We build and service test rigs for university robotics laboratories.
Several of them now want a modular six-axis robot arm for the bench, quick enough to catch a thrown ball.

1. Volume is 20 arms a year. Build cost should stay under €40,000 each, with no more than €5,000 of one-off tooling.
2. It carries 5 kg in any pose it can reach. The load's centre of mass may lie 50 mm ahead of the tool face and 50 mm off its axis.
3. Reach from the shoulder to the tool face is at least 800 mm.
4. With a light catching tool, the tool face must reach 6 m/s.
5. It returns to a taught point within ±2 mm.
6. Our tools fit ISO 9409-1-40-4-M6: four M6 screws on a 40 mm circle, a 25 mm centring spigot and a 6 mm pin.
7. Our benches have M10 threaded bushes, 15 mm deep, at the corners of a 500 mm square. The foot must stay within 700 mm square.
8. Two people carry it, so arm and foot together weigh at most 45 kg.
9. Our supply case gives 48 V and 24 V DC. Peak power is 5,500 W. The control computer has four CAN ports at 1 Mbit/s.
10. When the stop button is pressed or power fails, every joint must hold its position with the full load on.
11. Researchers change the arm's proportions, and our technicians exchange failed joints on site. Either job takes half a day at most, with hand tools and no machining.
12. It works indoors at 10 to 35 °C, with a throw every 10 seconds for two hours. No grease may escape.

---

## What 5 kg and a catch ask of the joints

I let the shoulder swing from 40° back to 50° forward, and the elbow fold through 150° from straight. The worst hold is then the upper arm 50° forward with the forearm level. With estimated module masses, the shoulder bears 4.5 kg m from the load, 2.4 from forearm and wrist and 1.5 from elbow and tube: about 8.4 × 9.81 = 82 N m. The elbow bears about 46 N m.

In that pose the tool face is 0.84 m from the waist axis. A speed of 6 m/s asks 7.2 rad/s of the waist, or 410°/s.

## Joints that can be exchanged

| Choice | Taken | Alternative | Why it loses |
|---|---|---|---|
| Drives | one in each joint | motors in the base, belts to the elbow | saves at most 5.6 kg × 0.24 m × 9.81 = 13 N m at the shoulder, but ties the joints together |
| Housings | milled cubes with standard screw patterns | castings | patterns use up the tooling money, and the bearing seats need machining anyway |
| Gears | strain wave | planetary with 10 arcmin of play | shoulder and elbow alone allow 2.65 + 1.75 = 4.4 mm at the tool, more than the 4 mm band of ±2 mm |
| Cables | outside, on plugs | through the shafts | three 7 mm cables need a 15 mm hole; the large shaft is 14 mm at the wave generator |

A large module is two 110 mm cubes, one turning on the other. The same housings serve shoulder and elbow; the waist has them with an output cube and covers of its own. A 70 mm version rolls the forearm.

Shoulder and elbow lie across the arm. The upper arm therefore stands 110 mm to one side, and the elbow steps back by as much. Crossed roller bearings carry the overhang without a second support. From shoulder to elbow is 310 mm, from there to the wrist centre 510, and to the tool face 90: 910 mm of reach.

## One large drive, two ratios

The large motor makes 1.7 N m at 20 A and 3.4 N m at 40 A. At 4,000 rpm it generates 4 × 8.9 = 36 V, which leaves room under 48 V. With an estimated 23% lost in the gear, a ratio of 51 gives 470°/s and 1.7 × 51 × 0.77 = 67 N m rated. That suits waist and elbow, but is too weak for the shoulder's 82 N m. A ratio of 101, with about 22% lost, gives 134 N m, but at the waist only 3.5 m/s. So of the large drives the shoulder alone gets 101.

| Axis | Holding need, N m | Rated / peak, N m | Brake at joint, N m | Speed, °/s |
|---|---|---|---|---|
| Waist | upright axis | 67 / 134 | 127 | 470 |
| Shoulder | 82 | 134 / 267 | 252 | 238 |
| Elbow | 46 | 67 / 134 | 127 | 470 |
| Forearm roll | 7.3 | 11 / 23 | 20 | 470 |
| Wrist tilt | 7.3 | 12 / 35 | 24 | 248 |
| Tool roll | 2.5 | 5 / 8 | 20 | 356 |

The wrist figures are the load's own: 49 N at 149 mm, or at 50 mm for the roll. Brake figures are the brake's torque times the ratio.

Eleven M4 screws hold each large motor flange: 11 × 4.5 kN × 0.15 × 47 mm = 350 N m, over the shoulder's 267. Two 5 mm dowels back them up.

Encoders are incremental, with 500 lines. Four counts a line through a ratio of 51 make 0.0035°, or 0.06 mm at full reach. A half ring of magnet and a Hall switch tell each joint which side of home it is on, which costs less than absolute encoders.

## Tubes and foot

Link 2 is a 100 mm tube with a 4 mm wall. At 267 N m its plain length sees 267,000 / 27,800 = 10 MPa. The flange roots see more, so the wall is 8 mm at both ends and the corners have 6 mm blends. I estimate under 60 MPa there, still to be tested.

The foot is a 600 mm square steel plate, 6 mm thick, weighing 17 kg. At 8 mm it would weigh 22.6 kg and bring the total to 48.1 kg, over the limit. Aluminium of 12 mm would be lighter and about 2.7 times as stiff, but laser-cut steel is cheaper. The price is flex: taken as a strip 600 mm wide between bolts 500 mm apart, the plate lets the column tip by 82,000 × 500 / (12 × 210,000 × 10,800) = 0.0015 rad under 82 N m, or 1.3 mm of sag at the tool. It is held only at its corners but also rests on the bench, so the true figure is to be tested.

## A wrist whose axes cross

The tilt motor lies across the wrist body, with the roll motor in front of it. Each sits on its own axis, so no belt is needed. One fork cheek is the tilt gear's output. The other carries a bearing on a trunnion that is clamped only after the fork is closed, so the two sides can't fight. A slip ring in that trunnion takes supply and bus across the tilt, so no lead twists there.

## Power, bus and stop

Each large module has its own 48 V, 30 A line and its own CAN port. Axes 4 to 6 share one cable from a 24 V, 45 A converter, with a slow 16 A fuse, and the fourth port. Every module holds its own drive board, on a cover that takes its heat through a thermal pad. Different plug inserts keep 48 V, bus and 24 V apart. The large modules' cables can still be swapped among themselves, so each must bear its joint's name at both ends, on labels that aren't in the model yet. A swapped bus cable could also move the wrong joint, so each board answers only to its own joint's CAN address, which the technician sets whenever a module is exchanged.

Brakes are spring-applied. They and the gate drivers hang on a separate release line, so a motor that is still turning can't hold its brake open. The stop relay in the supply case must switch that line too.

## Pieces and processes at 20 a year

| Pieces | Material | Process and what it asks |
|---|---|---|
| Foot plate | S235 | laser; holes countersunk and reamed |
| Cubes, covers, wrist body, fork | 6061-T6 | milled from block; bearing seats of cubes and drive cheek turned |
| Links | 6061-T6 | turned, flanges milled square; open bores |
| Shields, spacers, trunnion, drum, round covers | 6061-T6 | turned |
| Motor housings, ring nuts, retaining rings, tool flange | 7075-T6 | turned and threaded |
| Motor shafts | 42CrMo4 | turned, flats milled |
| Shaft caps, lead guard | PA12 | printed from powder, no mould |
| Name plate | 5052-H32 | cut from sheet |
| Drive boards | FR4 | etched and populated |

Motors, gear sets, bearings, brakes, encoders, seals, slip ring and plugs are bought. In the gear sets, ring, boss and hub are cut to order.

## Assembly and exchange

Each motor is built aside, then screwed into its cube or the wrist body. The output cube slides on with its bearing; ring nut, cup and wave generator follow through its open end. The shoulder is screwed to link 1 from below, with a straight driver through the waist's corners, before the column goes onto the plate. Upper arm, elbow, forearm and wrist follow, each on dowels (the wrist on a spigot and one dowel) and four screws a flange.

## Check against the brief

1. Cost: not costed, so neither the €40,000 an arm nor the €5,000 of tooling is shown; both must be added up from quotes before release. The shared large drive, incremental encoders, steel foot and mould-free processes serve it; the fence that comes with each arm adds to it.
2. 5 kg: met for holding; every joint's rated torque exceeds its need. Link and plate strength at peak torque are to be tested.
3. Reach: met, 910 mm against 800.
4. Speed: not shown yet. The waist's rated speed alone would give 8.2 rad/s × 0.84 m = 6.9 m/s, over the 6 asked. Peak torque is there only up to about three quarters of full speed, so the run-up within the waist's ±90° has to be worked out from the arm's inertia, then tested.
5. ±2 mm: to be tested. The plate's flex is the main doubt, and thicker aluminium the first remedy.
6. Tool face: met for screws, spigot and pin. The standard's 50 mm outer boss is missing, so tools that centre on it don't fit. This stays open until the buyer says whether any do; if so, the tool flange must get that boss.
7. Bench: met. The foot is 600 mm square of the 700 allowed, and the bolts enter the 15 mm bushes by 12 mm.
8. Mass: to be weighed. A sum over the pieces gives 25.5 kg for the arm and 17 for the plate, 42.5 kg in all, which leaves 2.5 kg for the travel stops and cable clamps still to be added.
9. Supply and bus: met for peak power and ports. 3 × 48 × 30 + 24 × 45 = 5,400 W for the motors and 48 + 24 + 24 = 96 W for release and logic, at 1 A each, make 5,496 W of the 5,500, and all four ports are used. The supply case must also provide the release line, a fuse for each line and braking resistors; whether it can is a question to the buyer, not yet answered.
10. Holding: met by the brakes' ratings, at least 2.7 times each holding need in the table. Stopping from full speed is to be tested.
11. Exchange: to be tested. Waist and shoulder are the slow ones, since the plate must come off the bench and the column off the plate. Other proportions need links of other lengths, made beforehand. The waist's and forearm's boards are reached only with their modules unscrewed.
12. Two hours of throws, and tightness: to be tested at both 10 and 35 °C, once the heat in motors and boards has been worked out. Lip seals, end caps and O-rings close the gears.

Travel limits are in software only; there are no hard stops. Before release, waist, shoulder and elbow must get buffered ones just outside those limits, worked out for the blow at full speed with 5 kg on. The outside cables can snag, so by then they must be clamped along the links, with the slack at each joint tried over its full travel. Only the wrist's coiled lead stays unclamped, since it winds round link 4 as the forearm rolls. Each arm comes with a fence, still to be designed, whose door switch opens the stop circuit, and runs only inside it, since nothing else keeps people away from a tool face at 6.9 m/s. That costs floor space, and balls must come over the fence's top or from a launcher inside it; the buyer has yet to be asked about both. How far the door must stand from the arm has to be worked out from the stopping test. The large boards' motor connector footprint must be held against the supplier's drawing before boards are ordered. Hard stops, cable clamps, cable labels and the fence are needs still missed: the model has none of them, and its connector footprint is still unchecked.

design.py (build123d, millimetres) builds the pieces and their assembly, and ends with product, the parts list, where each made piece names the folder of its shop programs. Its other words: bodies: what moves as one, the first standing still; joins: how the copies of a body hold; joints: a tree, each at 0 in the pose drawn; couples: gears, screws, belts and cables; cables: drawn only; order: each copy with the way it comes from, and how far; show: about six seconds of the product at work; stands: false if it is held, hung or bolted down; mounted: what a wall, door or bench holds; yearly: how many are made in a year; spec: the ratings, loads, sizes and flows of such a product; drives: what moves each axis; tools: tool points with their payload; tolerances: datums, sizes and fits that matter, by piece. Part 1 of 3:

FILE: design.py
"""Six-axis research arm of cube modules: three large rotary modules, a small one, a two-axis wrist and four links."""
import math
from collections import defaultdict, namedtuple
from types import SimpleNamespace as Sizes

from build123d import *


# ---------------------------------------------------------------- pose, in degrees
WAIST = 21      # from the plate's x
LEAN = 29       # upper arm, back from upright
BEND = 100      # elbow, from straight
TILT = 19       # wrist, down from straight

# ---------------------------------------------------------------- fits and fasteners
PILOT_PLAY = 0.03       # off the male part of a register
CENTRE_PLAY = 0.02      # the same, on the registers that centre a gear: shield, cam, cup and rigid ring
WIDE_PLAY = 0.1         # the same, on the large motor's flange, which its dowels place
DOWEL_PLAY = 0.04       # round a dowel's free end
DOWEL_SLOT = 0.4        # a gear's ring takes its dowels in radial slots, so that they bear torque and its seat alone centres it
GLUE_PLAY = 0.04        # off the male part of a bonded seat
DOWEL_PRESS = 0.02      # off a dowel's hole, for the under-size reamer
SEAL_PRESS = 0.2        # a seal's rubber jacket is that much over its bore, and its lip under its shaft
LEAD_IN, BREAK = 0.5, 0.3
SEAL_LEAD = 1           # length of the slim taper that leads an end cap's jacket into its bore
PITCH = {2: 0.4, 3: 0.5, 4: 0.7, 5: 0.8, 6: 1, 8: 1.25, 10: 1.5}
CORE = {2: 1.6, 3: 2.5, 4: 3.3, 5: 4.2, 6: 5, 8: 6.8}
CLEARANCE = {2: 2.4, 3: 3.4, 4: 4.5, 5: 5.5, 6: 6.6, 8: 9, 10: 11}
CAP_HEAD = {2: 3.8, 3: 5.5, 4: 7, 5: 8.5, 6: 10, 8: 13}         # ISO 4762
COUNTERBORE = {3: 6, 4: 8}
SUNK_HEAD = 2.24                                                # ISO 10642, times the thread
Pin = namedtuple("Pin", "d length")                             # ISO 2338
DOWEL, WAIST_DOWEL, SMALL_DOWEL, TORQUE_DOWEL = Pin(4, 10), Pin(4, 16), Pin(3, 12), Pin(5, 14)

# ---------------------------------------------------------------- base plate
PLATE_SIDE, PLATE_T, PLATE_CORNER = 600, 6, 3
BOLT_SQUARE, BOLT, WASHER_T = 500, 10, 2
BOLT_L = 20                                     # into threaded bushes in the bench
BENCH = BOLT_L - WASHER_T - PLATE_T             # height of the bench's top above the bolts' tips

# ---------------------------------------------------------------- what all six drives share
TAIL_D, TAIL_FLAT, TAIL_SCREW = 7, 0.6, 3       # the shaft's tail carries brake disc and encoder disc
ENCODER_D, ENCODER_T, ENCODER_HUB, ENCODER_EAR_W, ENCODER_R, ENCODER_SCREW = 22, 4, 10, 5, 13.5, 2
ENCODER_SINK = 1.5      # the reader stands that deep in a register of the brake's back, and its ears lie on that back
HUB_END = 1             # end wall of the encoder's hub
CAP_T, CAP_DOME, CAP_WALL, CAP_GAP = 1.5, 9, 1, 0.6     # the cap over the shaft's end, and its gap to what turns
SHIELD_SCREW, SHIELD_GRIP, SHIELD_LIP, SHIELD_BOSS_WALL = 2, 3.5, 1, 2
BRAKE_SPIGOT = 2        # centres the brake in the rear bearing's bore, and shuts that bearing in against the shield's lip
END_PLAY, RING_LAND = 0.1, 1.5                  # of that bearing; width on which lip and spigot meet its outer ring
SWITCH_D, SWITCH_L, SWITCH_GAP = 3, 15, 0.5
MAGNET_W, MAGNET_T, MAGNET_ARC = 2, 1.3, 180    # the home switch sees the magnet on one side of home and none on the other
TRACK_W, TRACK_T, SPANNER_DEPTH = 2.5, 1.5, 3.5 # the magnet's groove runs all round the retaining ring
SPRING_T = 0.8          # wave spring as fitted
WINDING_GAP, AIR_GAP = 0.5, 0.4
PROUD = 0.3             # the output bearing stands out of its bore, so that the retaining ring bears on it alone
NUT_SLOT, NUT_SLOT_DEPTH = 4, 1.2
QUARTERS = (45, 135, 225, 315)
EIGHTHS = tuple(22.5 + 45 * k for k in range(8))
BRAKE_ANGLES, ENCODER_ANGLES = (0, 120, 240), (90, 270)

Bearing = namedtuple("Bearing", "bore inner_d d width")     # inner_d: outside of the inner ring
Seal = namedtuple("Seal", "bore d width")


def drive(**given):
    """A drive's sizes, with the stations that follow from them. z = 0 is the motor flange's face, +z points to the gear."""
    s = Sizes(**given)
    s.nut_at = s.bearing_at + s.bearing.width
    s.retainer_at = s.bearing_at - s.retainer_t
    s.tip = s.cup_seat + s.cup_recess
    s.gear_end = s.cup_seat + s.cup_length
    s.ring_at = s.gear_end - s.ring_t
    s.shaft_end = s.gear_end - BREAK - s.cam_screw - s.cam_wall
    s.stack_front = s.end_wall - WINDING_GAP - s.end_turns
    s.stack_rear = s.stack_front - s.stack
    s.rear = s.stack_rear - s.end_turns - WINDING_GAP - s.shield_pilot
    s.brake_at = s.rear - s.shield_t
    s.brake_back = s.brake_at - s.brake_t
    s.encoder_at = s.brake_back + ENCODER_SINK
    s.rear_bearing_at = s.brake_at + BRAKE_SPIGOT
    s.spring_floor = s.end_wall + s.front_bearing.width + SPRING_T
    s.tail_end = s.encoder_at - ENCODER_T + HUB_END + BREAK
    return s


# Axes 1 to 3: frameless motor 76 x 30, strain wave gear of size 32, crossed roller bearing RB 7013
# Flange and ring screws are class 12.9, drawn to 4.5 kN on degreased faces, and hold 350 and 500 N m; two dowels in each joint bear 560 N m without them.
LARGE = drive(
    name="Large", rear_end="Large", play=WIDE_PLAY,
    flange_d=104, flange_t=8, flange_r=47, flange_screw=4, switch_angle=45,
    flange_angles=tuple(q + a for q in QUARTERS for a in (-15, 0, 15) if q + a != 45), flange_dowels=(0, 180), flange_dowel_r=48,
    sleeve_d=86, collar_t=0, stator_d=76, stack=30, end_turns=6, end_wall=-7, rotor_d=46, rotor_bore=22, collar_d=26,
    front_bearing=Bearing(17, 22.8, 35, 10), rear_bearing=Bearing(12, 15.8, 24, 6), shaft_way=24, shaft_seal=Seal(17, 28, 6),
    shield_t=5, shield_pilot=2, shield_r=40.3, lead_r=33, lead_angles=(180,), lead_hole=8, lead_bore=6.2,
    brake_d=50, brake_t=24, brake_r=21.5, brake_screw=3,
    bearing=Bearing(70, 83, 100, 13), inner_shoulder=78, outer_shoulder=90, bearing_at=7.5, output_seal=Seal(80, 88, 4),
    retainer_d=102, retainer_pitch=1, retainer_t=7, spanner_d=3, nut_d=80, nut_pitch=1.5, nut_t=7,
    cup_seat=27, cup_recess=1.5, cup_length=44, cup_d=81.3, cup_wall=0.8, boss_d=52, boss_t=4, boss_bore=26,
    cup_r=19, cup_screw=8, cup_screws=8, cup_grip=12,
    ring_d=100, ring_t=14, ring_r=46.25, ring_screw=4, ring_angles=tuple(q + a for q in QUARTERS for a in (-18, -8.5, 8.5, 18)), ring_dowels=(45, 225),
    cam_bore=14, cam_flat=1, cam_seat=16, cam_hub=26, cam_wall=3, cam_screw=5)

# Axes 4 to 6 share shield, rotor bearings and the motor's diameter
SMALL_MOTOR = dict(
    rear_end="Small", play=PILOT_PLAY,
    flange_d=63, flange_t=5, flange_r=27.5, flange_screw=3, switch_angle=0,
    flange_angles=tuple(q + a for q in QUARTERS for a in (-10, 10)), flange_dowels=(),
    sleeve_d=48, stator_d=38, end_turns=3, rotor_d=23, rotor_bore=10, collar_d=13,
    front_bearing=Bearing(8, 10.6, 16, 5), rear_bearing=Bearing(8, 10.6, 16, 5), shaft_way=10, shaft_seal=Seal(8, 12, 3),
    shield_t=4.5, shield_pilot=1.5, shield_r=21.3, lead_r=17, lead_angles=(-14, 0, 14), lead_hole=3, lead_bore=2,
    brake_d=32, brake_r=13.5, brake_screw=2,
    cup_d=43.3, cup_wall=0.5, ring_d=60, ring_r=27, ring_screw=3, ring_angles=EIGHTHS, ring_dowels=(),
    cam_bore=7, cam_flat=0.6, cam_hub=12, cam_wall=1.7, cam_screw=3)

# Axis 4: motor 38 x 16, strain wave gear of size 17, crossed roller bearing RB 3510
SMALL = drive(
    name="Small", **SMALL_MOTOR, collar_t=0, stack=16, end_wall=-3.5, brake_t=15,
    bearing=Bearing(35, 45.8, 60, 10), inner_shoulder=41, outer_shoulder=51.5, bearing_at=6.5, output_seal=Seal(40, 47, 4),
    retainer_d=62, retainer_pitch=1, retainer_t=6, spanner_d=3, nut_d=43, nut_pitch=1, nut_t=5,
    cup_seat=21.5, cup_recess=1, cup_length=26.5, boss_d=29, boss_t=3, boss_bore=10,
    cup_r=10, cup_screw=5, cup_screws=6, cup_grip=9, ring_t=6.5, cam_seat=9)

# Axes 5 and 6: motor 38 x 9 inside the nose, flat strain wave gear of size 17, crossed roller bearing RAU 4005
WRIST = drive(
    name="Wrist", **SMALL_MOTOR, collar_t=7.5, stack=9, end_wall=12.5, brake_t=12,
    bearing=Bearing(40, 44.2, 51, 5), inner_shoulder=42.5, outer_shoulder=47, bearing_at=13.5, output_seal=Seal(45, 50, 3),
    retainer_d=60, retainer_pitch=0.75, retainer_t=5, spanner_d=2, nut_d=45, nut_pitch=0.75, nut_t=4,
    cup_seat=22, cup_recess=0.8, cup_length=12.5, boss_d=30, boss_t=2.5, boss_bore=11,
    cup_r=11, cup_screw=4, cup_screws=8, cup_grip=7.5, ring_t=5, cam_seat=4)

# ---------------------------------------------------------------- cubes and covers, in their drive's coordinates
SPLIT = 0.5             # gap between the two cubes of a module
LAND_T, BOARD_T, BOARD_SCREW, BOARD_GRIP = 3, 1.6, 3, 4.4       # four lands on a cover centre it and carry the board
LAND_MARGIN, LAND_PLAY = 4.5, 0.2
PAD_T = 3.5                                                     # the board squeezes its thermal pad to the lands' height
LARGE_CUBE = Sizes(
    drive=LARGE, side=110, edge=2, cover_t=5,
    room=90, room_r=25, web_t=9, cap_d=85, cap_t=10,
    end_square=82, end_screw=6, end_grip=14,
    dot_square=90, dot_d=4, dot_depth=2,
    end_dowel=WAIST_DOWEL, end_dowels=((49.5, 34), (-49.5, -34)), end_dowel_depth=7,
    sockets=(-70, -87), supply_d=3, motor_d=2.8, motor_plug_t=28, phase_pitch=6.6,        # MR60, mated, which leaves its wires room to bend under the shield
    board=(86, 86), board_r=26, board_holes=(64, 64), pad=(22, 46), pad_at=(14, 0),
    plugs={"supply": (-33, 0), "bus": (-35, -14), "motor": (33, 0), "brake": (-15, -15), "encoder": (-23, 14), "home": (33, 23)})
SMALL_CUBE = Sizes(
    drive=SMALL, side=70, edge=1, cover_t=4,
    room=60, room_r=14, web_t=7, cap_d=47, cap_t=7,
    end_square=58, end_screw=4, end_grip=7,
    dot_square=56, dot_d=3, dot_depth=2.5,
    end_dowel=SMALL_DOWEL, end_dowels=((32, 21), (-32, -21)), end_dowel_depth=5,
    sockets=(-37.5, -54.5),
    supply_d=2.2, motor_d=1.8, motor_plug_t=11, phase_pitch=3.5,        # MR30
    board=(57, 57), board_r=12, board_holes=(43, 43), pad=(14, 30), pad_at=(9, 0),
    plugs={"supply": (-10, 23), "bus": (-20, -11), "motor": (22, 0), "brake": (-8, 15), "encoder": (-19, 12), "home": (23, 13.5)})
SIDE_HOLES, SIDE_SCREW, SIDE_GRIP = (96, 90), 6, 11             # across, along a large module; 90 across would cross the end holes
SIDE_DOWELS = ((-35, -45), (35, 45))
RIM_R, RIM_PITCH, RIM_SCREW, RIM_GRIP = 49.5, 25, 3, 5          # three small screws along each edge of a large cover
VENT_AT = (38, -24)
COVER_SET_BACK = 0.5                                            # a link's flange passes over a large cover's edge, and bears on the cube alone
LARGE_COVER = LARGE_CUBE.side - 2 * COVER_SET_BACK
DRIVER_WAY = 6.5                                                # through the waist's output cube, its cover and link 1, to the shoulder's screws
SPIGOT_D, SPIGOT_T = 56, 1.5                                    # register of the small flanges
SPACER_WALL = 2.5

# ---------------------------------------------------------------- links
Flange = namedtuple("Flange", "side edge t spigot")
Tube = namedtuple("Tube", "length d wall end_wall blends flange")       # blends: radii between the tube and its lower and upper flange
FLANGE_EDGE = 3.5       # keeps the corners within the 150 that the vise opens
LARGE_FLANGE, SMALL_FLANGE = Flange(LARGE_CUBE.side - 2 * SPLIT, FLANGE_EDGE, 7, 0), Flange(SMALL_CUBE.side, SMALL_CUBE.edge, 5, SPIGOT_T)
DOWEL_SEAT = 5          # how deep a dowel is pressed into a flange
BLEND_RUN_OUT = 1       # a hole beside a tube runs on through the blend's foot
LINK1_L, LINK2_L, LINK3_L, LINK4_L = 55, 200, 45, 200
LINK1_TUBE = Tube(LINK1_L, 102, 7, 7, (2, 6), LARGE_FLANGE)             # 104 across would leave no room for a blend beside the lower screws' heads
LINK1_ACCESS = 6        # lets the driver through the upper flange to the lower screws
LINK2_TUBE = Tube(LINK2_L, 100, 4, 8, (6, 6), LARGE_FLANGE)
END_WALL_L, END_WALL_TAPER = 14, 14     # a tube's thick ends, and their run-out into its wall
LINK3_D, LINK3_SMALL_D, LINK3_WALL, LINK3_BLENDS = 98, 66, 3.5, (4, 1.5)
LINK3_NECK = 4          # room for the grooving blade at the cone's small end
LINK3_ACCESS = 8        # lets the small flange's screws and their driver through the cone
LINK4_TUBE = Tube(LINK4_L, 60, 5, 5, (2, 2), SMALL_FLANGE)

# ---------------------------------------------------------------- wrist: origin at its centre, z along the tool, y along the tilt axis
FORK_X, FORK_Y, FORK_FOOT, FORK_BASE_T, CHEEK_T = 70, 110, 70, 7, 11
FORK_SCREW, FORK_GRIP, FORK_SCREW_PITCH, FORK_DOWEL_PITCH = 4, 9, 28, 28
BODY_X, BODY_Y, BODY_REAR, BODY_FRONT, BODY_EDGE = 70, 86, -51, 47.5, 1
TOOL_FACE, DRUM_D, SIDE_COVER_T = 90, 64, 8.5
TILT_AT = 27            # the tilt motor's flange, from the centre
ROLL_SINK = 5           # the roll motor's flange lies that far below the body's front
RING_RECESS, RING_GRIP, RING_UNDER_HEAD, SKIRT_GAP, DRUM_WAY = 1.5, 5.1, 1.9, 0.2, 47
ORING_D, ORING_CORD, ORING_ROOM = 48, 1.5, 1.2
TOOL_CIRCLE, TOOL_SCREW, TOOL_RECESS, TOOL_RECESS_T, TOOL_PIN = 40, 6, 25, 6, 6            # ISO 9409-1-40-4-M6
TOOL_THREAD, TOOL_PIN_DEPTH, TOOL_UNDER_HEAD = 9, 7, 5.9        # the tool's holes are blind
SUPPORT = Bearing(25, 28.8, 37, 7)      # 6805 on the far cheek's trunnion
TRUNNION_D, TRUNNION_BORE, TRUNNION_PRESS, TRUNNION_ROOM, TRUNNION_FLOOR = 46, 13, 0.015, 42, 3
TRUNNION_FLOAT, TRUNNION_WAY, FLOAT_HEAD_D = 0.3, 47, 6.5       # the trunnion floats that far each way on its screws until they are drawn
SLIP_D, SLIP_L, SLIP_SEAT = 16, 26, 10                          # slip ring in the trunnion
SLIP_ROTOR_D, SLIP_ROTOR_L, SLIP_FLATS = 10, 5, 8
GUARD_W, GUARD_WALL, GUARD_PLAY, GUARD_BED, GUARD_TONGUE = 10, 2, 0.3, 8.5, 16      # the fork that turns its rotor, and the tongue that its leads lie on
TIE_AT, TIE_W, TIE_T, TIE_HEAD = 12, 2.5, 1, (4.5, 4.5, 3.5)
BODY_WEB, BODY_ROOM_X, BODY_ROOM_FAR, BODY_ROOM_R, BRAKE_WAY = 7, 60, 35, 8.5, 36
BAY = Sizes(                            # the board's room, behind both motors
    room=(60, 76), room_r=12, floor=-35, cover=(66, 82), cover_r=5, cover_t=5, screws=(57, 73), vent_at=(0, -15),
    board=(58, 73), board_r=11, board_holes=(44, 59), pad=(52, 13), pad_at=(0, -12),
    plugs={"supply": (10, 31), "bus": (-10, 32), "tilt motor": (-13, 1), "tilt brake": (-25, 3), "tilt encoder": (-25, 12.2), "tilt home": (-25, 21.8),
           "roll motor": (13, 1), "roll brake": (25, 3), "roll encoder": (25, 12.2), "roll home": (25, 21.8)})
NAME_PLATE, NAME_PLATE_T, NAME_PLATE_AT = (46, 76), 0.5, -20
PLUG_HEAD_D, PLUG_HEAD_T = 28, 3

# ---------------------------------------------------------------- D-sub, shell size A (IEC 60807)
DSUB_FLANGE, DSUB_FLANGE_T, DSUB_SCREWS, DSUB_SCREW = (39.1, 12.5), 1, 33.3, 3
DSUB_SHELL, DSUB_SHELL_T, DSUB_REAR, DSUB_REAR_T, DSUB_BACK, DSUB_BACK_T = (24.7, 7.9), 4.5, (27.5, 10.7), 4.5, (21, 6), 10
WINDOW, WINDOW_R = (28.8, 11.4), 3.2            # the standard's cut-out
JACK_T, JACK_AF, JACK_L, JACK_THREAD = 5, 5, 6, 3.8
HOOD_W, HOOD_T, HOOD_SHOULDER, HOOD_NECK, HOOD_TOP, HOOD_TOP_W = 40, 15.5, 23, 27, 43, 16
CABLE_D, CABLE_GRIP = 7, 6
COIL_LEAD_D, COIL_R, COIL_TURNS = 6, 16, 18
POWER_PINS, POWER_PIN_D = 13.7, 3.6             # between the outer power contacts
PIN_PITCH, PIN_ROWS, PIN_D, PIN_L = 2.74, 2.84, 1, 4
# Each kind of port has an insert of its own, so that no plug fits another's socket, and the live half is the female one
# A port: its insert and what it carries, whether the half on the wall is male, its power contacts, and the signal contacts in its two rows.
Port = namedtuple("Port", "socket plug insert male power signals")
POWER_PORT = Port("Power socket", "Power plug", "3W3, 40 A power contacts, for 48 V", True, (-1, 0, 1), (0, 0))
BUS_PORT = Port("Bus socket", "Bus plug", "DA-15, 5 A contacts", True, (), (8, 7))
INLET = Port("Socket", "Plug", "7W2, 40 A power contacts, for 24 V", True, (-1, 1), (2, 3))
OUTLET = INLET._replace(socket="Outlet socket", plug="Outlet plug", male=False)

# ---------------------------------------------------------------- leads inside
BEND_R, SIGNAL_D = 3.3, 2                       # bend radius in diameters
JUMPER_DROP = 1.5                               # in the small module a jumper lies under the board's lead, on the same contact
JUMPER_D = 2.6                                  # single wires have a thin wall: 1.8 across is 1.3 mm2, 2.2 is 1.9 mm2, 2.6 and over 3.3 mm2
SUPPLY_PITCH, SUPPLY_PLUG_T, SIGNAL_PLUG_T = 5, 11, 4.3         # XT30; JST GH and SH
PHASE_R = 1.65                                  # a large motor's three wires, round the middle of their sleeve
BRAKE_LEAD_ANGLE, ENCODER_LEAD_ANGLE = 300, 45  # where these leads leave their units
# A cap shuts each shaft's end off from the leads. Each lead lies in a loop, so that the cover with its board draws off 30 (large: 55) and the plugs can be reached.
# A loop is given by the corners that its bends cut off: how far the first lies from the source, those between, and the height of the last, over the plug.
LOOPS = {
    "Large": {"U": (21, (-2, 42, -60), -60), "V": (17, (-13, -31, -72), (13, -28, -65), -61), "W": (16, (0, -45, -60), -59),
              "plus": (9, (-32, 28, -54), (-30, 41, -82), -77), "minus": (16, (-35, -30, -61), (-5, -38, -80), -78), "bus": (8, (-36, 0, -64), -47),
              "home": (52, (-45, 37, -86), -87), "brake": (21, (-34, -37, -77), -88), "encoder": (21, (-1, 40, -84), -88)},
    "Small": {"U": (40, (19, 23, -31), -39), "V": (11, (24, 12, -45), (28, -20, -54), -25), "W": (32, (25, -21, -51), -36),
              "plus": (4, (1, 27, -47), (19, 23, -17), (-10, 28, -33), -48), "minus": (5, (1, -23, -41), (-29, -13, -51), -40), "bus": (4, (-4, -25, -34), (-8, -25, -48), -50),
              "home": (14, (27, 21, -16), (15, 29, -21), -44), "brake": (13, (-12, -29, -52), (-15, 2, -51), -48), "encoder": (11, (11, 23, -31), -51)},
    "Wrist": {"plus": (-23, (12, -8, -25), (23, -6, -9), -25), "minus": (-20, (-4, 5, -39), (-23, 19, -8), -24), "bus": (-27, (-36, -37, -8), -32),
              "tilt U": (5, (11, 25, -17), (1, 20, -26), -23), "tilt V": (3, (5, 23, -39), -18), "tilt W": (9, (3, 18, -31), (-34, -3, -33), -17),
              "tilt home": (6, (-10, 22, -14), -31), "tilt brake": (9, (-19, 34, 0), -34), "tilt encoder": (27, (5, 13, -25), -31),
              "roll U": (7, (-17, 35, -23), -23), "roll V": (11, (26, 35, 17), (27, 8, 9), -23), "roll W": (8, (29, 33, -30), -18),
              "roll home": (7, (-26, 30, -16), -31), "roll brake": (12, (-25, 24, 4), -31), "roll encoder": (15, (-21, 27, -7), -27)},
    "Trunnion": {"plus": (9, (-12, 16, 6), (11, 20, 14), 8), "minus": (9, (8, -18, 6), (-15, -18, 13), 8), "bus": (5, (-5, -20, 1), (-30, 20, 18), 7)}}
# The socket's leads lie looped in the trunnion, so that it draws out of its window far enough to be soldered.
SLIP_LEADS = {"plus": (2.5, 1.5), "minus": (-2.5, -1.5), "bus": (-1.5, 2.5)}        # where they leave the slip ring's case


# ================================================================ helpers
def polar(r, angles):
    return [(r * math.cos(math.radians(a)), r * math.sin(math.radians(a))) for a in angles]


def corners(x, y=None):
    return [(sx * x / 2, sy * (y or x) / 2) for sx, sy in ((1, 1), (-1, 1), (-1, -1), (1, -1))]


def mirrored(points):
    """A pattern as the face that lies against it has it."""
    return [(x, -y) for x, y in points]


def facing_up(z):
    return Plane.XY.offset(z)


def facing_down(z):
    return Plane((0, 0, z), x_dir=(1, 0, 0), z_dir=(0, 0, -1))


def side_face(angle, distance, z):
    """A face of a cube: its x runs across the module, its y along it."""
    out = Vector(*polar(1, [angle])[0])
    return Plane(out * distance + Vector(0, 0, z), x_dir=(-out.Y, out.X, 0), z_dir=out)


def chamfered(outline):
    """The points (d, z) of a closed outline whose corners are (d, z) or (d, z, chamfer), in one list for each corner."""
    points = [Vector(p[0] / 2, p[1]) for p in outline]
    cut = []
    for k, (p, given) in enumerate(zip(points, outline)):
        ends = [p + (q - p).normalized() * given[2] for q in (points[k - 1], points[(k + 1) % len(points)])] if len(given) > 2 else [p]
        cut.append([(2 * e.X, e.Y) for e in ends])
    return cut


def section(outside, inside=None):
    """Half section of a turned piece, from its outer and inner contours, both with z rising."""
    inside = inside or [(0, outside[0][1]), (0, outside[-1][1])]
    with BuildSketch(Plane.XZ) as half:
        Polygon(*[(d / 2, z) for corner in chamfered(outside + inside[::-1]) for d, z in corner], align=None)
    return half.sketch


def rounded(plane, size, r):
    with BuildSketch(plane) as outline:
        RectangleRounded(*size, r)
    return outline.sketch


def square(plane, size, edge):
    """A rectangle with its corners cut off."""
    with BuildSketch(plane) as outline:
        Rectangle(*size)
        chamfer(outline.vertices(), edge)
    return outline.sketch


def rim(piece, d, z):
    """The round edge of that diameter at that height."""
    return piece.edges().filter_by(GeomType.CIRCLE).filter_by(lambda e: math.isclose(2 * e.radius, d) and math.isclose(e.arc_center.Z, z))


def d_shape(z, d, flat):
    with BuildSketch(facing_up(z)) as outline:
        Circle(d / 2)
        with Locations((d - flat, 0)):
            Rectangle(d, d, mode=Mode.SUBTRACT)
    return outline.sketch


# A set of like holes, entered from a face. kind: drilled, reamed, tapped, counterbored or countersunk (the last three by their thread).
# flat: drilled with a flat bottom, where a point would leave no floor.
Holes = namedtuple("Holes", "name kind d depth face points through head flat", defaults=(False, 0, False))


def tap_depth(d, grip):
    return grip + 2 * PITCH[d]


def core_depth(holes):
    return holes.depth + (0 if holes.through else (1.5 if holes.flat else 2) * PITCH[holes.d])


def on(holes):
    return [holes.face.location * Pos(*p) for p in holes.points]


def drill(*sets):
    """Cuts the sets of holes in the piece that is being built. Threads are plain, at their major diameter."""
    for holes in sets:
        with Locations(*on(holes)):
            if holes.kind == "counterbored":
                CounterBoreHole(CLEARANCE[holes.d] / 2, COUNTERBORE[holes.d] / 2, holes.head, holes.depth)
            elif holes.kind == "countersunk":
                CounterSinkHole(CLEARANCE[holes.d] / 2, SUNK_HEAD * holes.d / 2, holes.depth, counter_sink_angle=90)
            else:
                Cylinder(holes.d / 2, holes.depth, align=BELOW, mode=Mode.SUBTRACT)
            if holes.kind == "tapped" and not holes.through:
                Cylinder(CORE[holes.d] / 2, core_depth(holes), align=BELOW, mode=Mode.SUBTRACT)


ABOVE, BELOW = (Align.CENTER, Align.CENTER, Align.MIN), (Align.CENTER, Align.CENTER, Align.MAX)


def turned(outside, inside=None, holes=()):
    with BuildPart() as piece:
        revolve(section(outside, inside), Axis.Z)
        drill(*holes)
    return piece.part


# ================================================================ base plate
def base_plate_holes():
    return [Holes("foot screws", "countersunk", LARGE_CUBE.end_screw, PLATE_T, facing_down(0), corners(LARGE_CUBE.end_square), True),
            Holes("bench bolts", "drilled", CLEARANCE[BOLT], PLATE_T, facing_up(PLATE_T), corners(BOLT_SQUARE), True),
            Holes("foot dowels", "reamed", WAIST_DOWEL.d - DOWEL_PRESS, PLATE_T, facing_down(0), LARGE_CUBE.end_dowels, True)]


def make_base_plate():
    with BuildPart() as plate:
        extrude(rounded(Plane.XY, (PLATE_SIDE, PLATE_SIDE), PLATE_CORNER), PLATE_T)
        drill(*base_plate_holes())
    return plate.part


# ================================================================ drives
def nose_relief(s):
    """From and to of the thread relief under the ring nut."""
    return s.nut_at - s.nut_pitch, s.nut_at + s.nut_pitch


def motor_housing_contours(s):
    flange, seat, land = s.flange_d - s.play, s.bearing.bore, s.output_seal.bore
    root, (low, high) = seat - 1.6 * s.nut_pitch, nose_relief(s)
    sleeve = [(s.sleeve_d, s.rear, LEAD_IN), (s.sleeve_d, -s.flange_t)] if s.rear < -s.flange_t else []
    collar = [(s.sleeve_d, 0), (s.sleeve_d, s.collar_t, BREAK)] if s.collar_t else []
    outside = [*sleeve, (flange, -s.flange_t, LEAD_IN), (flange, 0, BREAK), *collar, (land, s.collar_t), (land, s.bearing_at, max(LEAD_IN, (land - s.inner_shoulder) / 2)),
               (seat, s.bearing_at), (seat, low), (root, low), (root, high), (seat, high), (seat, s.tip, 0.8 * s.nut_pitch)]
    room, spring, seal = s.stator_d - 2, s.spring_floor, s.cup_seat - s.shaft_seal.width
    inside = [(s.stator_d, s.rear, BREAK), (s.stator_d, s.stack_front), (room, s.stack_front), (room, s.end_wall),
              (s.front_bearing.d, s.end_wall, BREAK), (s.front_bearing.d, spring), (s.shaft_way, spring), (s.shaft_way, seal),
              (s.shaft_seal.d, seal), (s.shaft_seal.d, s.cup_seat, BREAK), (s.boss_d, s.cup_seat), (s.boss_d, s.tip, BREAK)]
    return outside, inside


def cup_points(s):
    return polar(s.cup_r, [360 * k / s.cup_screws for k in range(s.cup_screws)])


def flange_dowel_holes(s, face, fit, depth, through=False):
    return [Holes("flange dowels", "reamed", TORQUE_DOWEL.d + fit, depth, face, polar(s.flange_dowel_r, s.flange_dowels), through)] if s.flange_dowels else []


def motor_housing_holes(s):
    web = s.cup_seat - s.end_wall
    through = web < 2 * s.cup_grip
    return [Holes("flange screws", "counterbored", s.flange_screw, s.flange_t, facing_up(0), polar(s.flange_r, s.flange_angles), True, s.flange_screw + 0.1),
            Holes("home switch", "drilled", SWITCH_D + 0.1, s.flange_t, facing_up(0), polar(s.flange_r, [s.switch_angle]), True),
            Holes("cup screws", "tapped", s.cup_screw, web if through else tap_depth(s.cup_screw, s.cup_grip), facing_up(s.cup_seat), cup_points(s), through),
            Holes("shield screws", "tapped", SHIELD_SCREW, tap_depth(SHIELD_SCREW, SHIELD_GRIP), facing_down(s.rear), polar(s.shield_r, QUARTERS)),
            *flange_dowel_holes(s, facing_up(0), DOWEL_PLAY, s.flange_t, True)]


def make_motor_housing(s):
    """Holds stator and front bearing; its nose carries the gear's cup and the output bearing, and is hard anodised where the seal runs."""
    with BuildPart() as housing:
        revolve(section(*motor_housing_contours(s)), Axis.Z)
        drill(*motor_housing_holes(s))
    return housing.part


def shield_contours(s):
    b, pilot, top = s.rear_bearing, s.stator_d - CENTRE_PLAY, s.shield_t + s.shield_pilot
    boss, way, lip, end = b.d + 2 * SHIELD_BOSS_WALL, b.d - 2 * RING_LAND, BRAKE_SPIGOT + b.width + END_PLAY, BRAKE_SPIGOT + b.width + SHIELD_LIP
    return ([(s.sleeve_d, 0, BREAK), (s.sleeve_d, s.shield_t), (pilot, s.shield_t), (pilot, top, BREAK), (boss, top), (boss, end, BREAK)],
            [(b.d, 0, BREAK), (b.d, lip), (way, lip), (way, end)])


def shield_holes(s):
    back, top = facing_down(0), s.shield_t + s.shield_pilot
    return [Holes("shield screws", "drilled", CLEARANCE[SHIELD_SCREW], top, back, polar(s.shield_r, QUARTERS), True),
            Holes("motor lead", "drilled", s.lead_hole, top, back, polar(s.lead_r, s.lead_angles), True),
            Holes("brake screws", "tapped", s.brake_screw, top, back, polar(s.brake_r, BRAKE_ANGLES), True)]


def make_shield(s):
    """Carries the brake and the rear bearing, which locates the rotor both ways."""
    with BuildPart() as shield:
        revolve(section(*shield_contours(s)), Axis.Z)
        drill(*shield_holes(s))
    return shield.part


def reader_outline(z):
    """The encoder's reader with its two ears."""
    with BuildSketch(facing_up(z)) as outline:
        Circle(ENCODER_D / 2)
        SlotCenterToCenter(2 * ENCODER_R, ENCODER_EAR_W, rotation=ENCODER_ANGLES[0])
    return outline.sketch


def hollow_cap():
    """Cuts the room for the encoder's hub and the shaft's screw, and the holes for the encoder's screws, in the cap that is being built."""
    Cylinder(ENCODER_HUB / 2 + CAP_GAP, CAP_GAP, align=ABOVE, mode=Mode.SUBTRACT)
    Cylinder(CAP_DOME / 2 - CAP_WALL, TAIL_SCREW + CAP_GAP, align=ABOVE, mode=Mode.SUBTRACT)
    drill(Holes("encoder screws", "drilled", CLEARANCE[ENCODER_SCREW], CAP_T, facing_up(CAP_T), polar(ENCODER_R, ENCODER_ANGLES), True))


def make_shaft_cap():
    """Keeps the leads off the shaft's end. It lies on the reader's back, z = 0, under that one's screws."""
    with BuildPart() as cap:
        extrude(reader_outline(0), CAP_T)
        Cylinder(CAP_DOME / 2, TAIL_SCREW + CAP_GAP + CAP_WALL, align=ABOVE)
        fillet(cap.faces().sort_by(Axis.Z)[-1].edges(), LEAD_IN)
        hollow_cap()
    return cap.part


def rotor_span(s):
    return s.stack_rear - 0.5, s.stack_front + 0.5


def shaft_flats(s):
    """From, to and distance from the axis of the flats for brake and encoder, and for the wave generator."""
    return [(s.tail_end, s.rear_bearing_at + LEAD_IN, TAIL_D / 2 - TAIL_FLAT), (s.shaft_end - s.cam_seat - LEAD_IN, s.shaft_end, s.cam_bore / 2 - s.cam_flat)]


def shaft_contour(s):
    (_, tail_at, _), (cam_at, _, _) = shaft_flats(s)
    tail, cam, seat = TAIL_D - PILOT_PLAY, s.cam_bore - CENTRE_PLAY, s.rotor_bore - GLUE_PLAY
    rear, front, shoulder = s.rear_bearing, s.front_bearing, s.rear_bearing_at + s.rear_bearing.width
    rotor_rear, rotor_front = rotor_span(s)
    collar_front, neck = s.end_wall - 1.5, math.floor(front.inner_d)
    step = [(math.floor(rear.inner_d), shoulder), (math.floor(rear.inner_d), rotor_rear - 1), (seat, rotor_rear - 1, LEAD_IN)] if seat > rear.inner_d else [(seat, shoulder, BREAK)]
    return [(tail, s.tail_end, BREAK), (tail, tail_at), (rear.bore, tail_at, BREAK), (rear.bore, shoulder), *step,
            (seat, rotor_front), (s.collar_d, rotor_front), (s.collar_d, collar_front), (neck, collar_front), (neck, s.end_wall),
            (front.bore, s.end_wall), (front.bore, cam_at, BREAK), (cam, cam_at), (cam, s.shaft_end, BREAK)]


def shaft_holes(s):
    return [Holes("tail screw", "tapped", TAIL_SCREW, tap_depth(TAIL_SCREW, 7), facing_down(s.tail_end), [(0, 0)]),
            Holes("cam screw", "tapped", s.cam_screw, tap_depth(s.cam_screw, s.cam_screw + 4), facing_up(s.shaft_end), [(0, 0)])]


def make_motor_shaft(s):
    with BuildPart() as shaft:
        revolve(section(shaft_contour(s)), Axis.Z)
        for low, high, x in shaft_flats(s):
            with Locations((x, 0, low)):
                Box(s.collar_d, s.collar_d, high - low, align=(Align.MIN, Align.CENTER, Align.MIN), mode=Mode.SUBTRACT)
        drill(*shaft_holes(s))
    return shaft.part


def ring_nut_contours(s):
    return [(s.nut_d, 0, (s.nut_d - s.inner_shoulder) / 2), (s.nut_d, s.nut_t, BREAK)], [(s.bearing.bore, 0), (s.bearing.bore, s.nut_t)]


def make_ring_nut(s):
    """Clamps the output bearing's inner ring, and goes on with thread lock; four slots take the socket."""
    with BuildPart() as nut:
        revolve(section(*ring_nut_contours(s)), Axis.Z)
        with Locations(facing_up(s.nut_t)), PolarLocations(0, 2, angular_range=180):
            Box(s.nut_d + 2, NUT_SLOT, NUT_SLOT_DEPTH, align=BELOW, mode=Mode.SUBTRACT)
    return nut.part


def retainer_contours(s):
    """Its face is relieved, so that it bears on the outer ring alone."""
    seal, lip, thread_end = s.output_seal, s.output_seal.d - 2.4, 0.7 * s.retainer_pitch
    return ([(s.retainer_d, 0, thread_end), (s.retainer_d, s.retainer_t, thread_end)],
            [(seal.d, 0, LEAD_IN), (seal.d, seal.width), (lip, seal.width), (lip, s.retainer_t - LEAD_IN), (max(s.outer_shoulder, lip + 2 * LEAD_IN), s.retainer_t)])


def retainer_holes(s):
    return [Holes("pin spanner", "drilled", s.spanner_d + 0.1, SPANNER_DEPTH, facing_down(0), polar(s.flange_r, QUARTERS), flat=True)]


def track(s, width, low, high):
    """Half section of a ring that passes over the home switch."""
    inner, outer = 2 * s.flange_r - width, 2 * s.flange_r + width
    return section([(outer, low), (outer, high)], [(inner, low), (inner, high)])


def make_retaining_ring(s):
    """Clamps the output bearing's outer ring, with thread lock, and holds its seal. The home magnet is bonded into its groove once it is tight, wherever the thread has stopped."""
    with BuildPart() as ring:
        revolve(section(*retainer_contours(s)), Axis.Z)
        revolve(track(s, TRACK_W, 0, TRACK_T), Axis.Z, mode=Mode.SUBTRACT)
        drill(*retainer_holes(s))
    return ring.part


def spacer_contours(s):
    d, length = s.bearing.d - 0.1, s.ring_at - s.nut_at
    bore = s.bearing.d - 2 * SPACER_WALL
    return [(d, 0, BREAK), (d, length, BREAK)], [(bore, 0), (bore, length)]


def make_spacer(s):
    """Stands between the gear's rigid ring and the output bearing, which have one diameter."""
    with BuildPart() as spacer:
        revolve(section(*spacer_contours(s)), Axis.Z)
    return spacer.part


def retainer_relief(s):
    """From and to of the relief behind the retaining ring's thread."""
    return s.bearing_at + PROUD - 2 * s.retainer_pitch, s.bearing_at + PROUD


def bearing_mouth(s, z):
    """Inner contour of an output housing from z: thread for the retaining ring, its relief, and the mouth of the bearing's seat."""
    relief, (low, high) = s.retainer_d + 0.4, retainer_relief(s)
    return [(s.retainer_d, z), (s.retainer_d, low), (relief, low), (relief, high), (s.bearing.d, high, BREAK)]


# ================================================================ cubes
def cube_centres(c):
    """z of the middle of the motor cube and of the output cube, covers included."""
    return SPLIT - c.side / 2, SPLIT + c.side / 2


def cube_ends(c):
    """z of the faces under the motor cube's and the output cube's covers."""
    return SPLIT - c.side + c.cover_t, SPLIT + c.side - c.cover_t


def rim_points():
    return [p for k in (-1, 0, 1) for p in ((RIM_R, k * RIM_PITCH), (-k * RIM_PITCH, RIM_R), (-RIM_R, -k * RIM_PITCH), (k * RIM_PITCH, -RIM_R))]


def link_seat_holes(face):
    return [Holes("link screws", "tapped", SIDE_SCREW, tap_depth(SIDE_SCREW, SIDE_GRIP), face, corners(*SIDE_HOLES)),
            Holes("link dowels", "reamed", DOWEL.d + DOWEL_PLAY, DOWEL.length / 2 + 1, face, SIDE_DOWELS)]


def driver_ways(face, depth, through=True):
    return Holes("driver", "drilled", DRIVER_WAY, depth, face, corners(*SIDE_HOLES), through)


def cube_holes(c, centre, end, waist=False):
    """The holes of a cube's outer end and four sides. A large cube takes a link on either of its y faces, but for the waist's output cube."""
    sets = [Holes("corner screws", "tapped", c.end_screw, tap_depth(c.end_screw, c.end_grip), end, corners(c.end_square)),
            Holes("end dowels", "reamed", c.end_dowel.d + DOWEL_PLAY, c.end_dowel_depth, end, c.end_dowels)]
    if c is LARGE_CUBE:
        sets.append(Holes("cover screws", "tapped", RIM_SCREW, tap_depth(RIM_SCREW, RIM_GRIP), end, rim_points()))
    for angle in (0, 90, 180, 270):
        face = side_face(angle, c.side / 2, centre)
        seat = c is LARGE_CUBE and angle % 180 and not waist
        sets += link_seat_holes(face) if seat else [Holes("locating holes", "drilled", c.dot_d, c.dot_depth, face, corners(c.dot_square))]
    return sets


def socket_faces(c):
    return [side_face(180, c.side / 2, z) for z in c.sockets]


def jack_holes(face, wall):
    return Holes("jack screws", "tapped", DSUB_SCREW, wall, face, [(-DSUB_SCREWS / 2, 0), (DSUB_SCREWS / 2, 0)], True)


def flange_seat_contour(s, z, web):
    """Inner contour that takes a motor flange whose face lies at z."""
    return [(s.sleeve_d + 1, z - s.flange_t - web), (s.sleeve_d + 1, z - s.flange_t), (s.flange_d, z - s.flange_t), (s.flange_d, z)]


def flange_seat_holes(s, face, web):
    return [Holes("flange screws", "tapped", s.flange_screw, web, face, polar(s.flange_r, s.flange_angles), True),
            Holes("home switch", "drilled", SWITCH_D + 1, web, face, polar(s.flange_r, [s.switch_angle]), True),
            *flange_dowel_holes(s, face, -DOWEL_PRESS, TORQUE_DOWEL.length / 2 + 1)]


def motor_cube_holes(c):
    wall = (c.side - c.room) / 2 + 1
    return [*flange_seat_holes(c.drive, facing_up(-c.drive.flange_t), c.web_t), *cube_holes(c, cube_centres(c)[0], facing_down(cube_ends(c)[0])),
            *[jack_holes(face, wall) for face in socket_faces(c)]]


def make_motor_cube(c):
    s, end = c.drive, cube_ends(c)[0]
    with BuildPart() as cube:
        extrude(square(facing_up(end), (c.side, c.side), c.edge), -end)
        extrude(rounded(facing_up(end), (c.room, c.room), c.room_r), -end - s.flange_t - c.web_t, mode=Mode.SUBTRACT)
        revolve(section(flange_seat_contour(s, 0, c.web_t)), Axis.Z, mode=Mode.SUBTRACT)
        for face in socket_faces(c):
            extrude(rounded(face, WINDOW, WINDOW_R), -(c.side - c.room) / 2, mode=Mode.SUBTRACT)
        drill(*motor_cube_holes(c))
    return cube.part


def output_cube_contour(c):
    s, floor = c.drive, c.drive.gear_end + c.cap_t
    return [*bearing_mouth(s, SPLIT), (s.bearing.d, s.gear_end), (c.cap_d, s.gear_end), (c.cap_d, floor - SEAL_LEAD), (c.cap_d + 2 * BREAK, floor)]


def output_cube_holes(c, waist=False):
    s, floor, end = c.drive, facing_up(c.drive.gear_end + c.cap_t), cube_ends(c)[1]
    pins = [Holes("ring dowels", "reamed", TORQUE_DOWEL.d - DOWEL_PRESS, c.cap_t, floor, polar(s.ring_r, s.ring_dowels), True)] if s.ring_dowels else []
    ways = [driver_ways(face, c.side / 2, False) for face in (facing_down(SPLIT), facing_up(end))] if waist else []
    return [Holes("ring screws", "drilled", CLEARANCE[s.ring_screw], c.cap_t, floor, polar(s.ring_r, s.ring_angles), True),
            *pins, *cube_holes(c, cube_centres(c)[1], facing_up(end), waist), *ways]


def make_output_cube(c, waist=False):
    floor, end = c.drive.gear_end + c.cap_t, cube_ends(c)[1]
    with BuildPart() as cube:
        extrude(square(facing_up(SPLIT), (c.side, c.side), c.edge), end - SPLIT)
        revolve(section(output_cube_contour(c)), Axis.Z, mode=Mode.SUBTRACT)
        extrude(rounded(facing_up(floor), (c.room, c.room), c.room_r), end - floor, mode=Mode.SUBTRACT)
        drill(*output_cube_holes(c, waist))
    return cube.part


def make_waist_output_cube():
    """A large output cube whose corners are drilled through, from both ends, for the driver"""
    return make_output_cube(LARGE_CUBE, waist=True)


def land_sizes(c):
    """Outline and corner radius of a cover's lands, and the widths of the two ways between them."""
    room = c.room if isinstance(c.room, tuple) else (c.room, c.room)
    return tuple(w - LAND_PLAY for w in room), c.room_r, tuple(w - 2 * LAND_MARGIN for w in c.board_holes)


def lands(c):
    """The four lands on a cover's inside; z = 0 is the cover's outer face."""
    size, r, ways = land_sizes(c)
    with BuildSketch(facing_up(c.cover_t)) as four:
        RectangleRounded(*size, r)
        Rectangle(ways[0], 2 * size[1], mode=Mode.SUBTRACT)
        Rectangle(2 * size[0], ways[1], mode=Mode.SUBTRACT)
    return four.sketch


def board_screw_holes(c):
    top = c.cover_t + LAND_T
    through = c is SMALL_CUBE
    return Holes("board screws", "tapped", BOARD_SCREW, top if through else tap_depth(BOARD_SCREW, BOARD_GRIP), facing_up(top), corners(*c.board_holes), through)


def vent_hole(c, at):
    return Holes("vent screw", "tapped", RIM_SCREW, c.cover_t, facing_down(0), [at], True, SUNK_HEAD * RIM_SCREW)


def sink_vent(holes):
    with Locations(*on(holes)):
        CounterSinkHole(holes.d / 2, holes.head / 2, holes.depth, counter_sink_angle=90)


def dowel_ways(c):
    return Holes("end dowels", "drilled", CLEARANCE[c.end_dowel.d], c.cover_t, facing_down(0), c.end_dowels, True)


def large_cover_holes(waist=False):
    c, outer = LARGE_CUBE, facing_down(0)
    kind, d = ("drilled", CLEARANCE[c.end_screw]) if waist else ("countersunk", c.end_screw)
    return [Holes("corner screws", kind, d, c.cover_t, outer, corners(c.end_square), True),
            Holes("cover screws", "countersunk", RIM_SCREW, c.cover_t, outer, rim_points(), True),
            vent_hole(c, VENT_AT), board_screw_holes(c), *([dowel_ways(c), driver_ways(outer, c.cover_t)] if waist else [])]


def make_large_cover(waist=False):
    c, holes = LARGE_CUBE, large_cover_holes(waist)
    with BuildPart() as cover:
        extrude(square(Plane.XY, (LARGE_COVER, LARGE_COVER), c.edge), c.cover_t)
        chamfer(cover.faces().sort_by(Axis.Z)[0].edges(), LEAD_IN)
        extrude(lands(c), LAND_T)
        drill(*holes)
        sink_vent(holes[2])
    return cover.part


def make_waist_cover():
    """A large cover that lets the screws and dowels of the base plate or of link 1 through to the cube, and the driver to the shoulder's screws"""
    return make_large_cover(waist=True)


def small_cover_holes():
    c = SMALL_CUBE
    return [Holes("link screws", "drilled", CLEARANCE[c.end_screw], c.cover_t, facing_down(0), corners(c.end_square), True), dowel_ways(c), board_screw_holes(c)]


def make_small_cover():
    """Lies under a link's flange, whose screws hold it"""
    c = SMALL_CUBE
    with BuildPart() as cover:
        extrude(square(Plane.XY, (c.side, c.side), c.edge), c.cover_t)
        extrude(lands(c), LAND_T)
        Cylinder(SPIGOT_D / 2, SPIGOT_T + BREAK, align=ABOVE, mode=Mode.SUBTRACT)
        drill(*small_cover_holes())
    return cover.part


def make_board(c):
    """The bare board"""
    with BuildPart() as board:
        extrude(rounded(Plane.XY, c.board, c.board_r), BOARD_T)
        with GridLocations(*c.board_holes, 2, 2):
            Hole((BOARD_SCREW + 0.2) / 2)
    return board.part


# ================================================================ links
def link_flange_holes(face):
    """A flange for a large cube's side; x runs across the module."""
    return [Holes("link screws", "drilled", CLEARANCE[SIDE_SCREW], LARGE_FLANGE.t, face, corners(*SIDE_HOLES), True),
            Holes("link dowels", "reamed", DOWEL.d - DOWEL_PRESS, LARGE_FLANGE.t + BLEND_RUN_OUT, face, mirrored(SIDE_DOWELS), True)]


def end_flange_holes(c, flange, face, dowels=2):
    return [Holes("link screws", "drilled", CLEARANCE[c.end_screw], flange.t, face, corners(c.end_square), True),
            Holes("link dowels", "reamed", c.end_dowel.d - DOWEL_PRESS, flange.t, face, mirrored(c.end_dowels[:dowels]), True)]


def disc(flange):
    """Diameter of the turned disc that a square flange is milled from."""
    return math.ceil(math.hypot(flange.side, flange.side - 2 * flange.edge) + 0.5)


def tube_roots(tube):
    """Diameter, height and blend of the two corners between a tube and its flanges."""
    return [(tube.d, z, r) for z, r in zip((tube.flange.t, tube.length - tube.flange.t), tube.blends)]


def tube_contours(tube):
    f, length, pilot, bore, mouth = tube.flange, tube.length, SPIGOT_D - PILOT_PLAY, tube.d - 2 * tube.wall, tube.d - 2 * tube.end_wall
    outside = [*([(pilot, -f.spigot, BREAK), (pilot, 0)] if f.spigot else []), (disc(f), 0), (disc(f), f.t), (tube.d, f.t)]
    inside = [(mouth, -f.spigot), *([(mouth, END_WALL_L), (bore, END_WALL_L + END_WALL_TAPER)] if mouth < bore else [])]
    return [half + [(d, length - z, *edge) for d, z, *edge in half[::-1]] for half in (outside, inside)]


def tube_link(tube, holes):
    """A tube with a square flange at each end."""
    f = tube.flange
    with BuildPart() as link:
        revolve(section(*tube_contours(tube)), Axis.Z)
        for d, z, r in tube_roots(tube):
            fillet(rim(link, d, z), r)
        extrude(square(facing_up(-f.spigot), (f.side, f.side), f.edge), tube.length + 2 * f.spigot, mode=Mode.INTERSECT)
        drill(*holes)
    return link.part


def link1_holes():
    """Each flange lets a straight driver through to the other one's screws."""
    under, top = facing_down(0), facing_up(LINK1_L)
    return [*end_flange_holes(LARGE_CUBE, LARGE_FLANGE, under), *link_flange_holes(top), driver_ways(under, LARGE_FLANGE.t),
            Holes("driver", "drilled", LINK1_ACCESS, LARGE_FLANGE.t + BLEND_RUN_OUT, top, corners(LARGE_CUBE.end_square), True)]

def make_link1():
    return tube_link(LINK1_TUBE, link1_holes())


def link2_holes():
    return link_flange_holes(facing_down(0)) + link_flange_holes(facing_up(LINK2_L))


def make_link2():
    return tube_link(LINK2_TUBE, link2_holes())


def link3_roots():
    """Diameter, height and blend of the cone's corners, from the large flange to the small one."""
    neck, (large, small) = LINK3_L - SMALL_FLANGE.t, LINK3_BLENDS
    return [(LINK3_D, LARGE_FLANGE.t, large), (LINK3_SMALL_D, neck - LINK3_NECK, small), (LINK3_SMALL_D, neck, small)]


def link3_contours():
    (_, foot, _), (_, head, _), (_, neck, _) = link3_roots()
    spigot, bore, wide, narrow = SPIGOT_D - PILOT_PLAY, LINK4_TUBE.d - 2 * LINK4_TUBE.wall, LINK3_D - 2 * LINK3_WALL, LINK3_SMALL_D - 2 * LINK3_WALL
    return ([(LINK3_D, foot), (LINK3_SMALL_D, head), (LINK3_SMALL_D, LINK3_L), (spigot, LINK3_L), (spigot, LINK3_L + SPIGOT_T, BREAK)],
            [(wide, 0), (wide, foot), (narrow, head), (narrow, neck), (bore, neck), (bore, LINK3_L + SPIGOT_T)])


def link3_holes():
    return link_flange_holes(facing_down(0)) + end_flange_holes(SMALL_CUBE, SMALL_FLANGE, facing_up(LINK3_L))


LINK3_ACCESS_END = LINK3_L - 2 * SMALL_FLANGE.t


def make_link3():
    """The cone from the elbow to the small module."""
    with BuildPart() as link:
        for f, z in ((LARGE_FLANGE, 0), (SMALL_FLANGE, LINK3_L - SMALL_FLANGE.t)):
            extrude(square(facing_up(z), (f.side, f.side), f.edge), f.t)
        outside, inside = link3_contours()
        revolve(section(outside), Axis.Z)
        for d, z, r in link3_roots():
            fillet(rim(link, d, z), r)
        revolve(section(inside), Axis.Z, mode=Mode.SUBTRACT)
        with Locations(*corners(SMALL_CUBE.end_square)):
            Cylinder(LINK3_ACCESS / 2, LINK3_ACCESS_END, align=ABOVE, mode=Mode.SUBTRACT)
        drill(*link3_holes())
    return link.part


def link4_holes():
    return end_flange_holes(SMALL_CUBE, SMALL_FLANGE, facing_down(0)) + end_flange_holes(SMALL_CUBE, SMALL_FLANGE, facing_up(LINK4_L), dowels=1)


def make_link4():
    return tube_link(LINK4_TUBE, link4_holes())


# ================================================================ wrist
CHEEK_Y = (FORK_Y - CHEEK_T) / 2                # middle of a cheek
CHEEK_L = FORK_FOOT - FORK_BASE_T               # from the tilt axis to a cheek's foot
DRUM_END = WRIST.ring_at + RING_RECESS          # in the drive's coordinates: outer face of the drum and of the drive cheek's boss
CHEEK_FACE = FORK_Y / 2 - TILT_AT               # in the same coordinates: the drive cheek's outer face
TRUNNION_TOP = CHEEK_T + DRUM_END - CHEEK_FACE  # from the far cheek's inner face: the trunnion's flange stands as high as the near cheek's boss
SUPPORT_AT = CHEEK_T - (FORK_Y - BODY_Y) / 2 - SUPPORT.width        # from the same face: the far bearing, flush with the body's side
SLIP_AT = SUPPORT_AT + SLIP_SEAT                # and the slip ring's outer end
SLIP_RING_END = FORK_Y / 2 - CHEEK_T + SLIP_AT - SLIP_L - SLIP_ROTOR_L      # y of its rotor's end
GUARD_AT = ENCODER_T - WRIST.encoder_at - TILT_AT                           # y of the tilt encoder's back
ROLL_FLANGE = BODY_FRONT - ROLL_SINK            # the roll motor's flange, from the centre
FORK_SCREWS = (-FORK_SCREW_PITCH, 0, FORK_SCREW_PITCH)
FORK_DOWELS = (-FORK_DOWEL_PITCH / 2, FORK_DOWEL_PITCH / 2)


def fork_base_holes():
    under, top = facing_down(0), facing_up(FORK_BASE_T)
    return [Holes("cheek screws", "countersunk", FORK_SCREW, FORK_BASE_T, under, [(x, y) for y in (-CHEEK_Y, CHEEK_Y) for x in FORK_SCREWS], True),
            Holes("link screws", "tapped", SMALL_CUBE.end_screw, FORK_BASE_T, under, corners(SMALL_CUBE.end_square), True),
            Holes("cheek dowels", "reamed", DOWEL.d - DOWEL_PRESS, FORK_BASE_T, top, [(x, y) for y in (-CHEEK_Y, CHEEK_Y) for x in FORK_DOWELS], True),
            Holes("link dowel", "reamed", SMALL_DOWEL.d + DOWEL_PLAY, FORK_BASE_T, under, SMALL_CUBE.end_dowels[:1], True)]


def make_fork_base():
    with BuildPart() as base:
        Box(FORK_X, FORK_Y, FORK_BASE_T, align=ABOVE)
        chamfer(base.faces().sort_by(Axis.Z)[0].edges(), LEAD_IN)
        Cylinder(SPIGOT_D / 2, SPIGOT_T + BREAK, align=ABOVE, mode=Mode.SUBTRACT)
        drill(*fork_base_holes())
    return base.part


def cheek_outline(z):
    with BuildSketch(facing_up(z)) as outline:
        Circle(FORK_X / 2)
        Rectangle(FORK_X, CHEEK_L, align=(Align.CENTER, Align.MAX))
    return outline.sketch


def cheek_foot_holes(outer):
    foot = side_face(270, CHEEK_L, outer - CHEEK_T / 2)
    return [Holes("cheek screws", "tapped", FORK_SCREW, tap_depth(FORK_SCREW, FORK_GRIP), foot, [(x, 0) for x in FORK_SCREWS]),
            Holes("cheek dowels", "reamed", DOWEL.d + DOWEL_PLAY, DOWEL.length / 2 + 1, foot, [(x, 0) for x in FORK_DOWELS])]


def ring_screw_holes(z, grip=RING_GRIP):
    return Holes("ring screws", "tapped", WRIST.ring_screw, tap_depth(WRIST.ring_screw, grip), facing_up(z), polar(WRIST.ring_r, WRIST.ring_angles))


def drum_inside():
    """Inner contour of the tool drum and of the drive cheek's boss: retaining ring, bearing, web, and the seat where the gear's ring is bedded on flange sealant."""
    s = WRIST
    return [*bearing_mouth(s, s.retainer_at - LEAD_IN), (s.bearing.d, s.nut_at), (DRUM_WAY, s.nut_at), (DRUM_WAY, s.ring_at), (s.ring_d, s.ring_at), (s.ring_d, DRUM_END)]


def drive_cheek_holes():
    return [ring_screw_holes(WRIST.ring_at), *cheek_foot_holes(CHEEK_FACE)]


def make_drive_cheek():
    """The fork's near cheek, which is the output of the tilt gear."""
    inside = drum_inside()
    with BuildPart() as cheek:
        extrude(cheek_outline(CHEEK_FACE), -CHEEK_T)
        chamfer(cheek.faces().sort_by(Axis.Z)[-1].edges().filter_by(lambda e: e.center().Y > -CHEEK_L + 1), LEAD_IN)
        revolve(section([(DRUM_D, inside[0][1], LEAD_IN), (DRUM_D, DRUM_END)]), Axis.Z)
        revolve(section(inside), Axis.Z, mode=Mode.SUBTRACT)
        drill(*drive_cheek_holes())
    return cheek.part


def support_cheek_holes():
    return [ring_screw_holes(CHEEK_T, 7.6), *cheek_foot_holes(CHEEK_T)]


def make_support_cheek():
    """The fork's far cheek."""
    with BuildPart() as cheek:
        extrude(cheek_outline(0), CHEEK_T)
        chamfer(cheek.faces().sort_by(Axis.Z)[-1].edges().filter_by(lambda e: e.center().Y > -CHEEK_L + 1), LEAD_IN)
        Hole(TRUNNION_WAY / 2)
        drill(*support_cheek_holes())
    return cheek.part


def trunnion_contours():
    seat, shoulder, seat_end = SUPPORT.bore + TRUNNION_PRESS, math.floor(SUPPORT.inner_d), SUPPORT_AT + SUPPORT.width
    return ([(seat, SUPPORT_AT, LEAD_IN), (seat, seat_end), (shoulder, seat_end), (shoulder, 0), (TRUNNION_D, 0, LEAD_IN), (TRUNNION_D, CHEEK_T), (DRUM_D, CHEEK_T), (DRUM_D, TRUNNION_TOP, BREAK)],
            [(SLIP_D, SUPPORT_AT, BREAK), (SLIP_D, SLIP_AT), (TRUNNION_BORE, SLIP_AT), (TRUNNION_BORE, TRUNNION_FLOOR, LEAD_IN), (TRUNNION_ROOM, TRUNNION_FLOOR), (TRUNNION_ROOM, TRUNNION_TOP, BREAK)])


def floating_holes(z, depth):
    return Holes("ring screws", "drilled", WRIST.ring_screw + 2 * TRUNNION_FLOAT, depth, facing_up(z), polar(WRIST.ring_r, WRIST.ring_angles), True)


def trunnion_holes():
    return [floating_holes(TRUNNION_TOP, TRUNNION_TOP - CHEEK_T)]


def make_trunnion():
    """Carries the far bearing and the slip ring, and houses the loops of the socket's leads. Its bearing lines it up with the tilt axis, and it is clamped once the fork is closed"""
    with BuildPart() as trunnion:
        revolve(section(*trunnion_contours()), Axis.Z)
        drill(*trunnion_holes())
    return trunnion.part
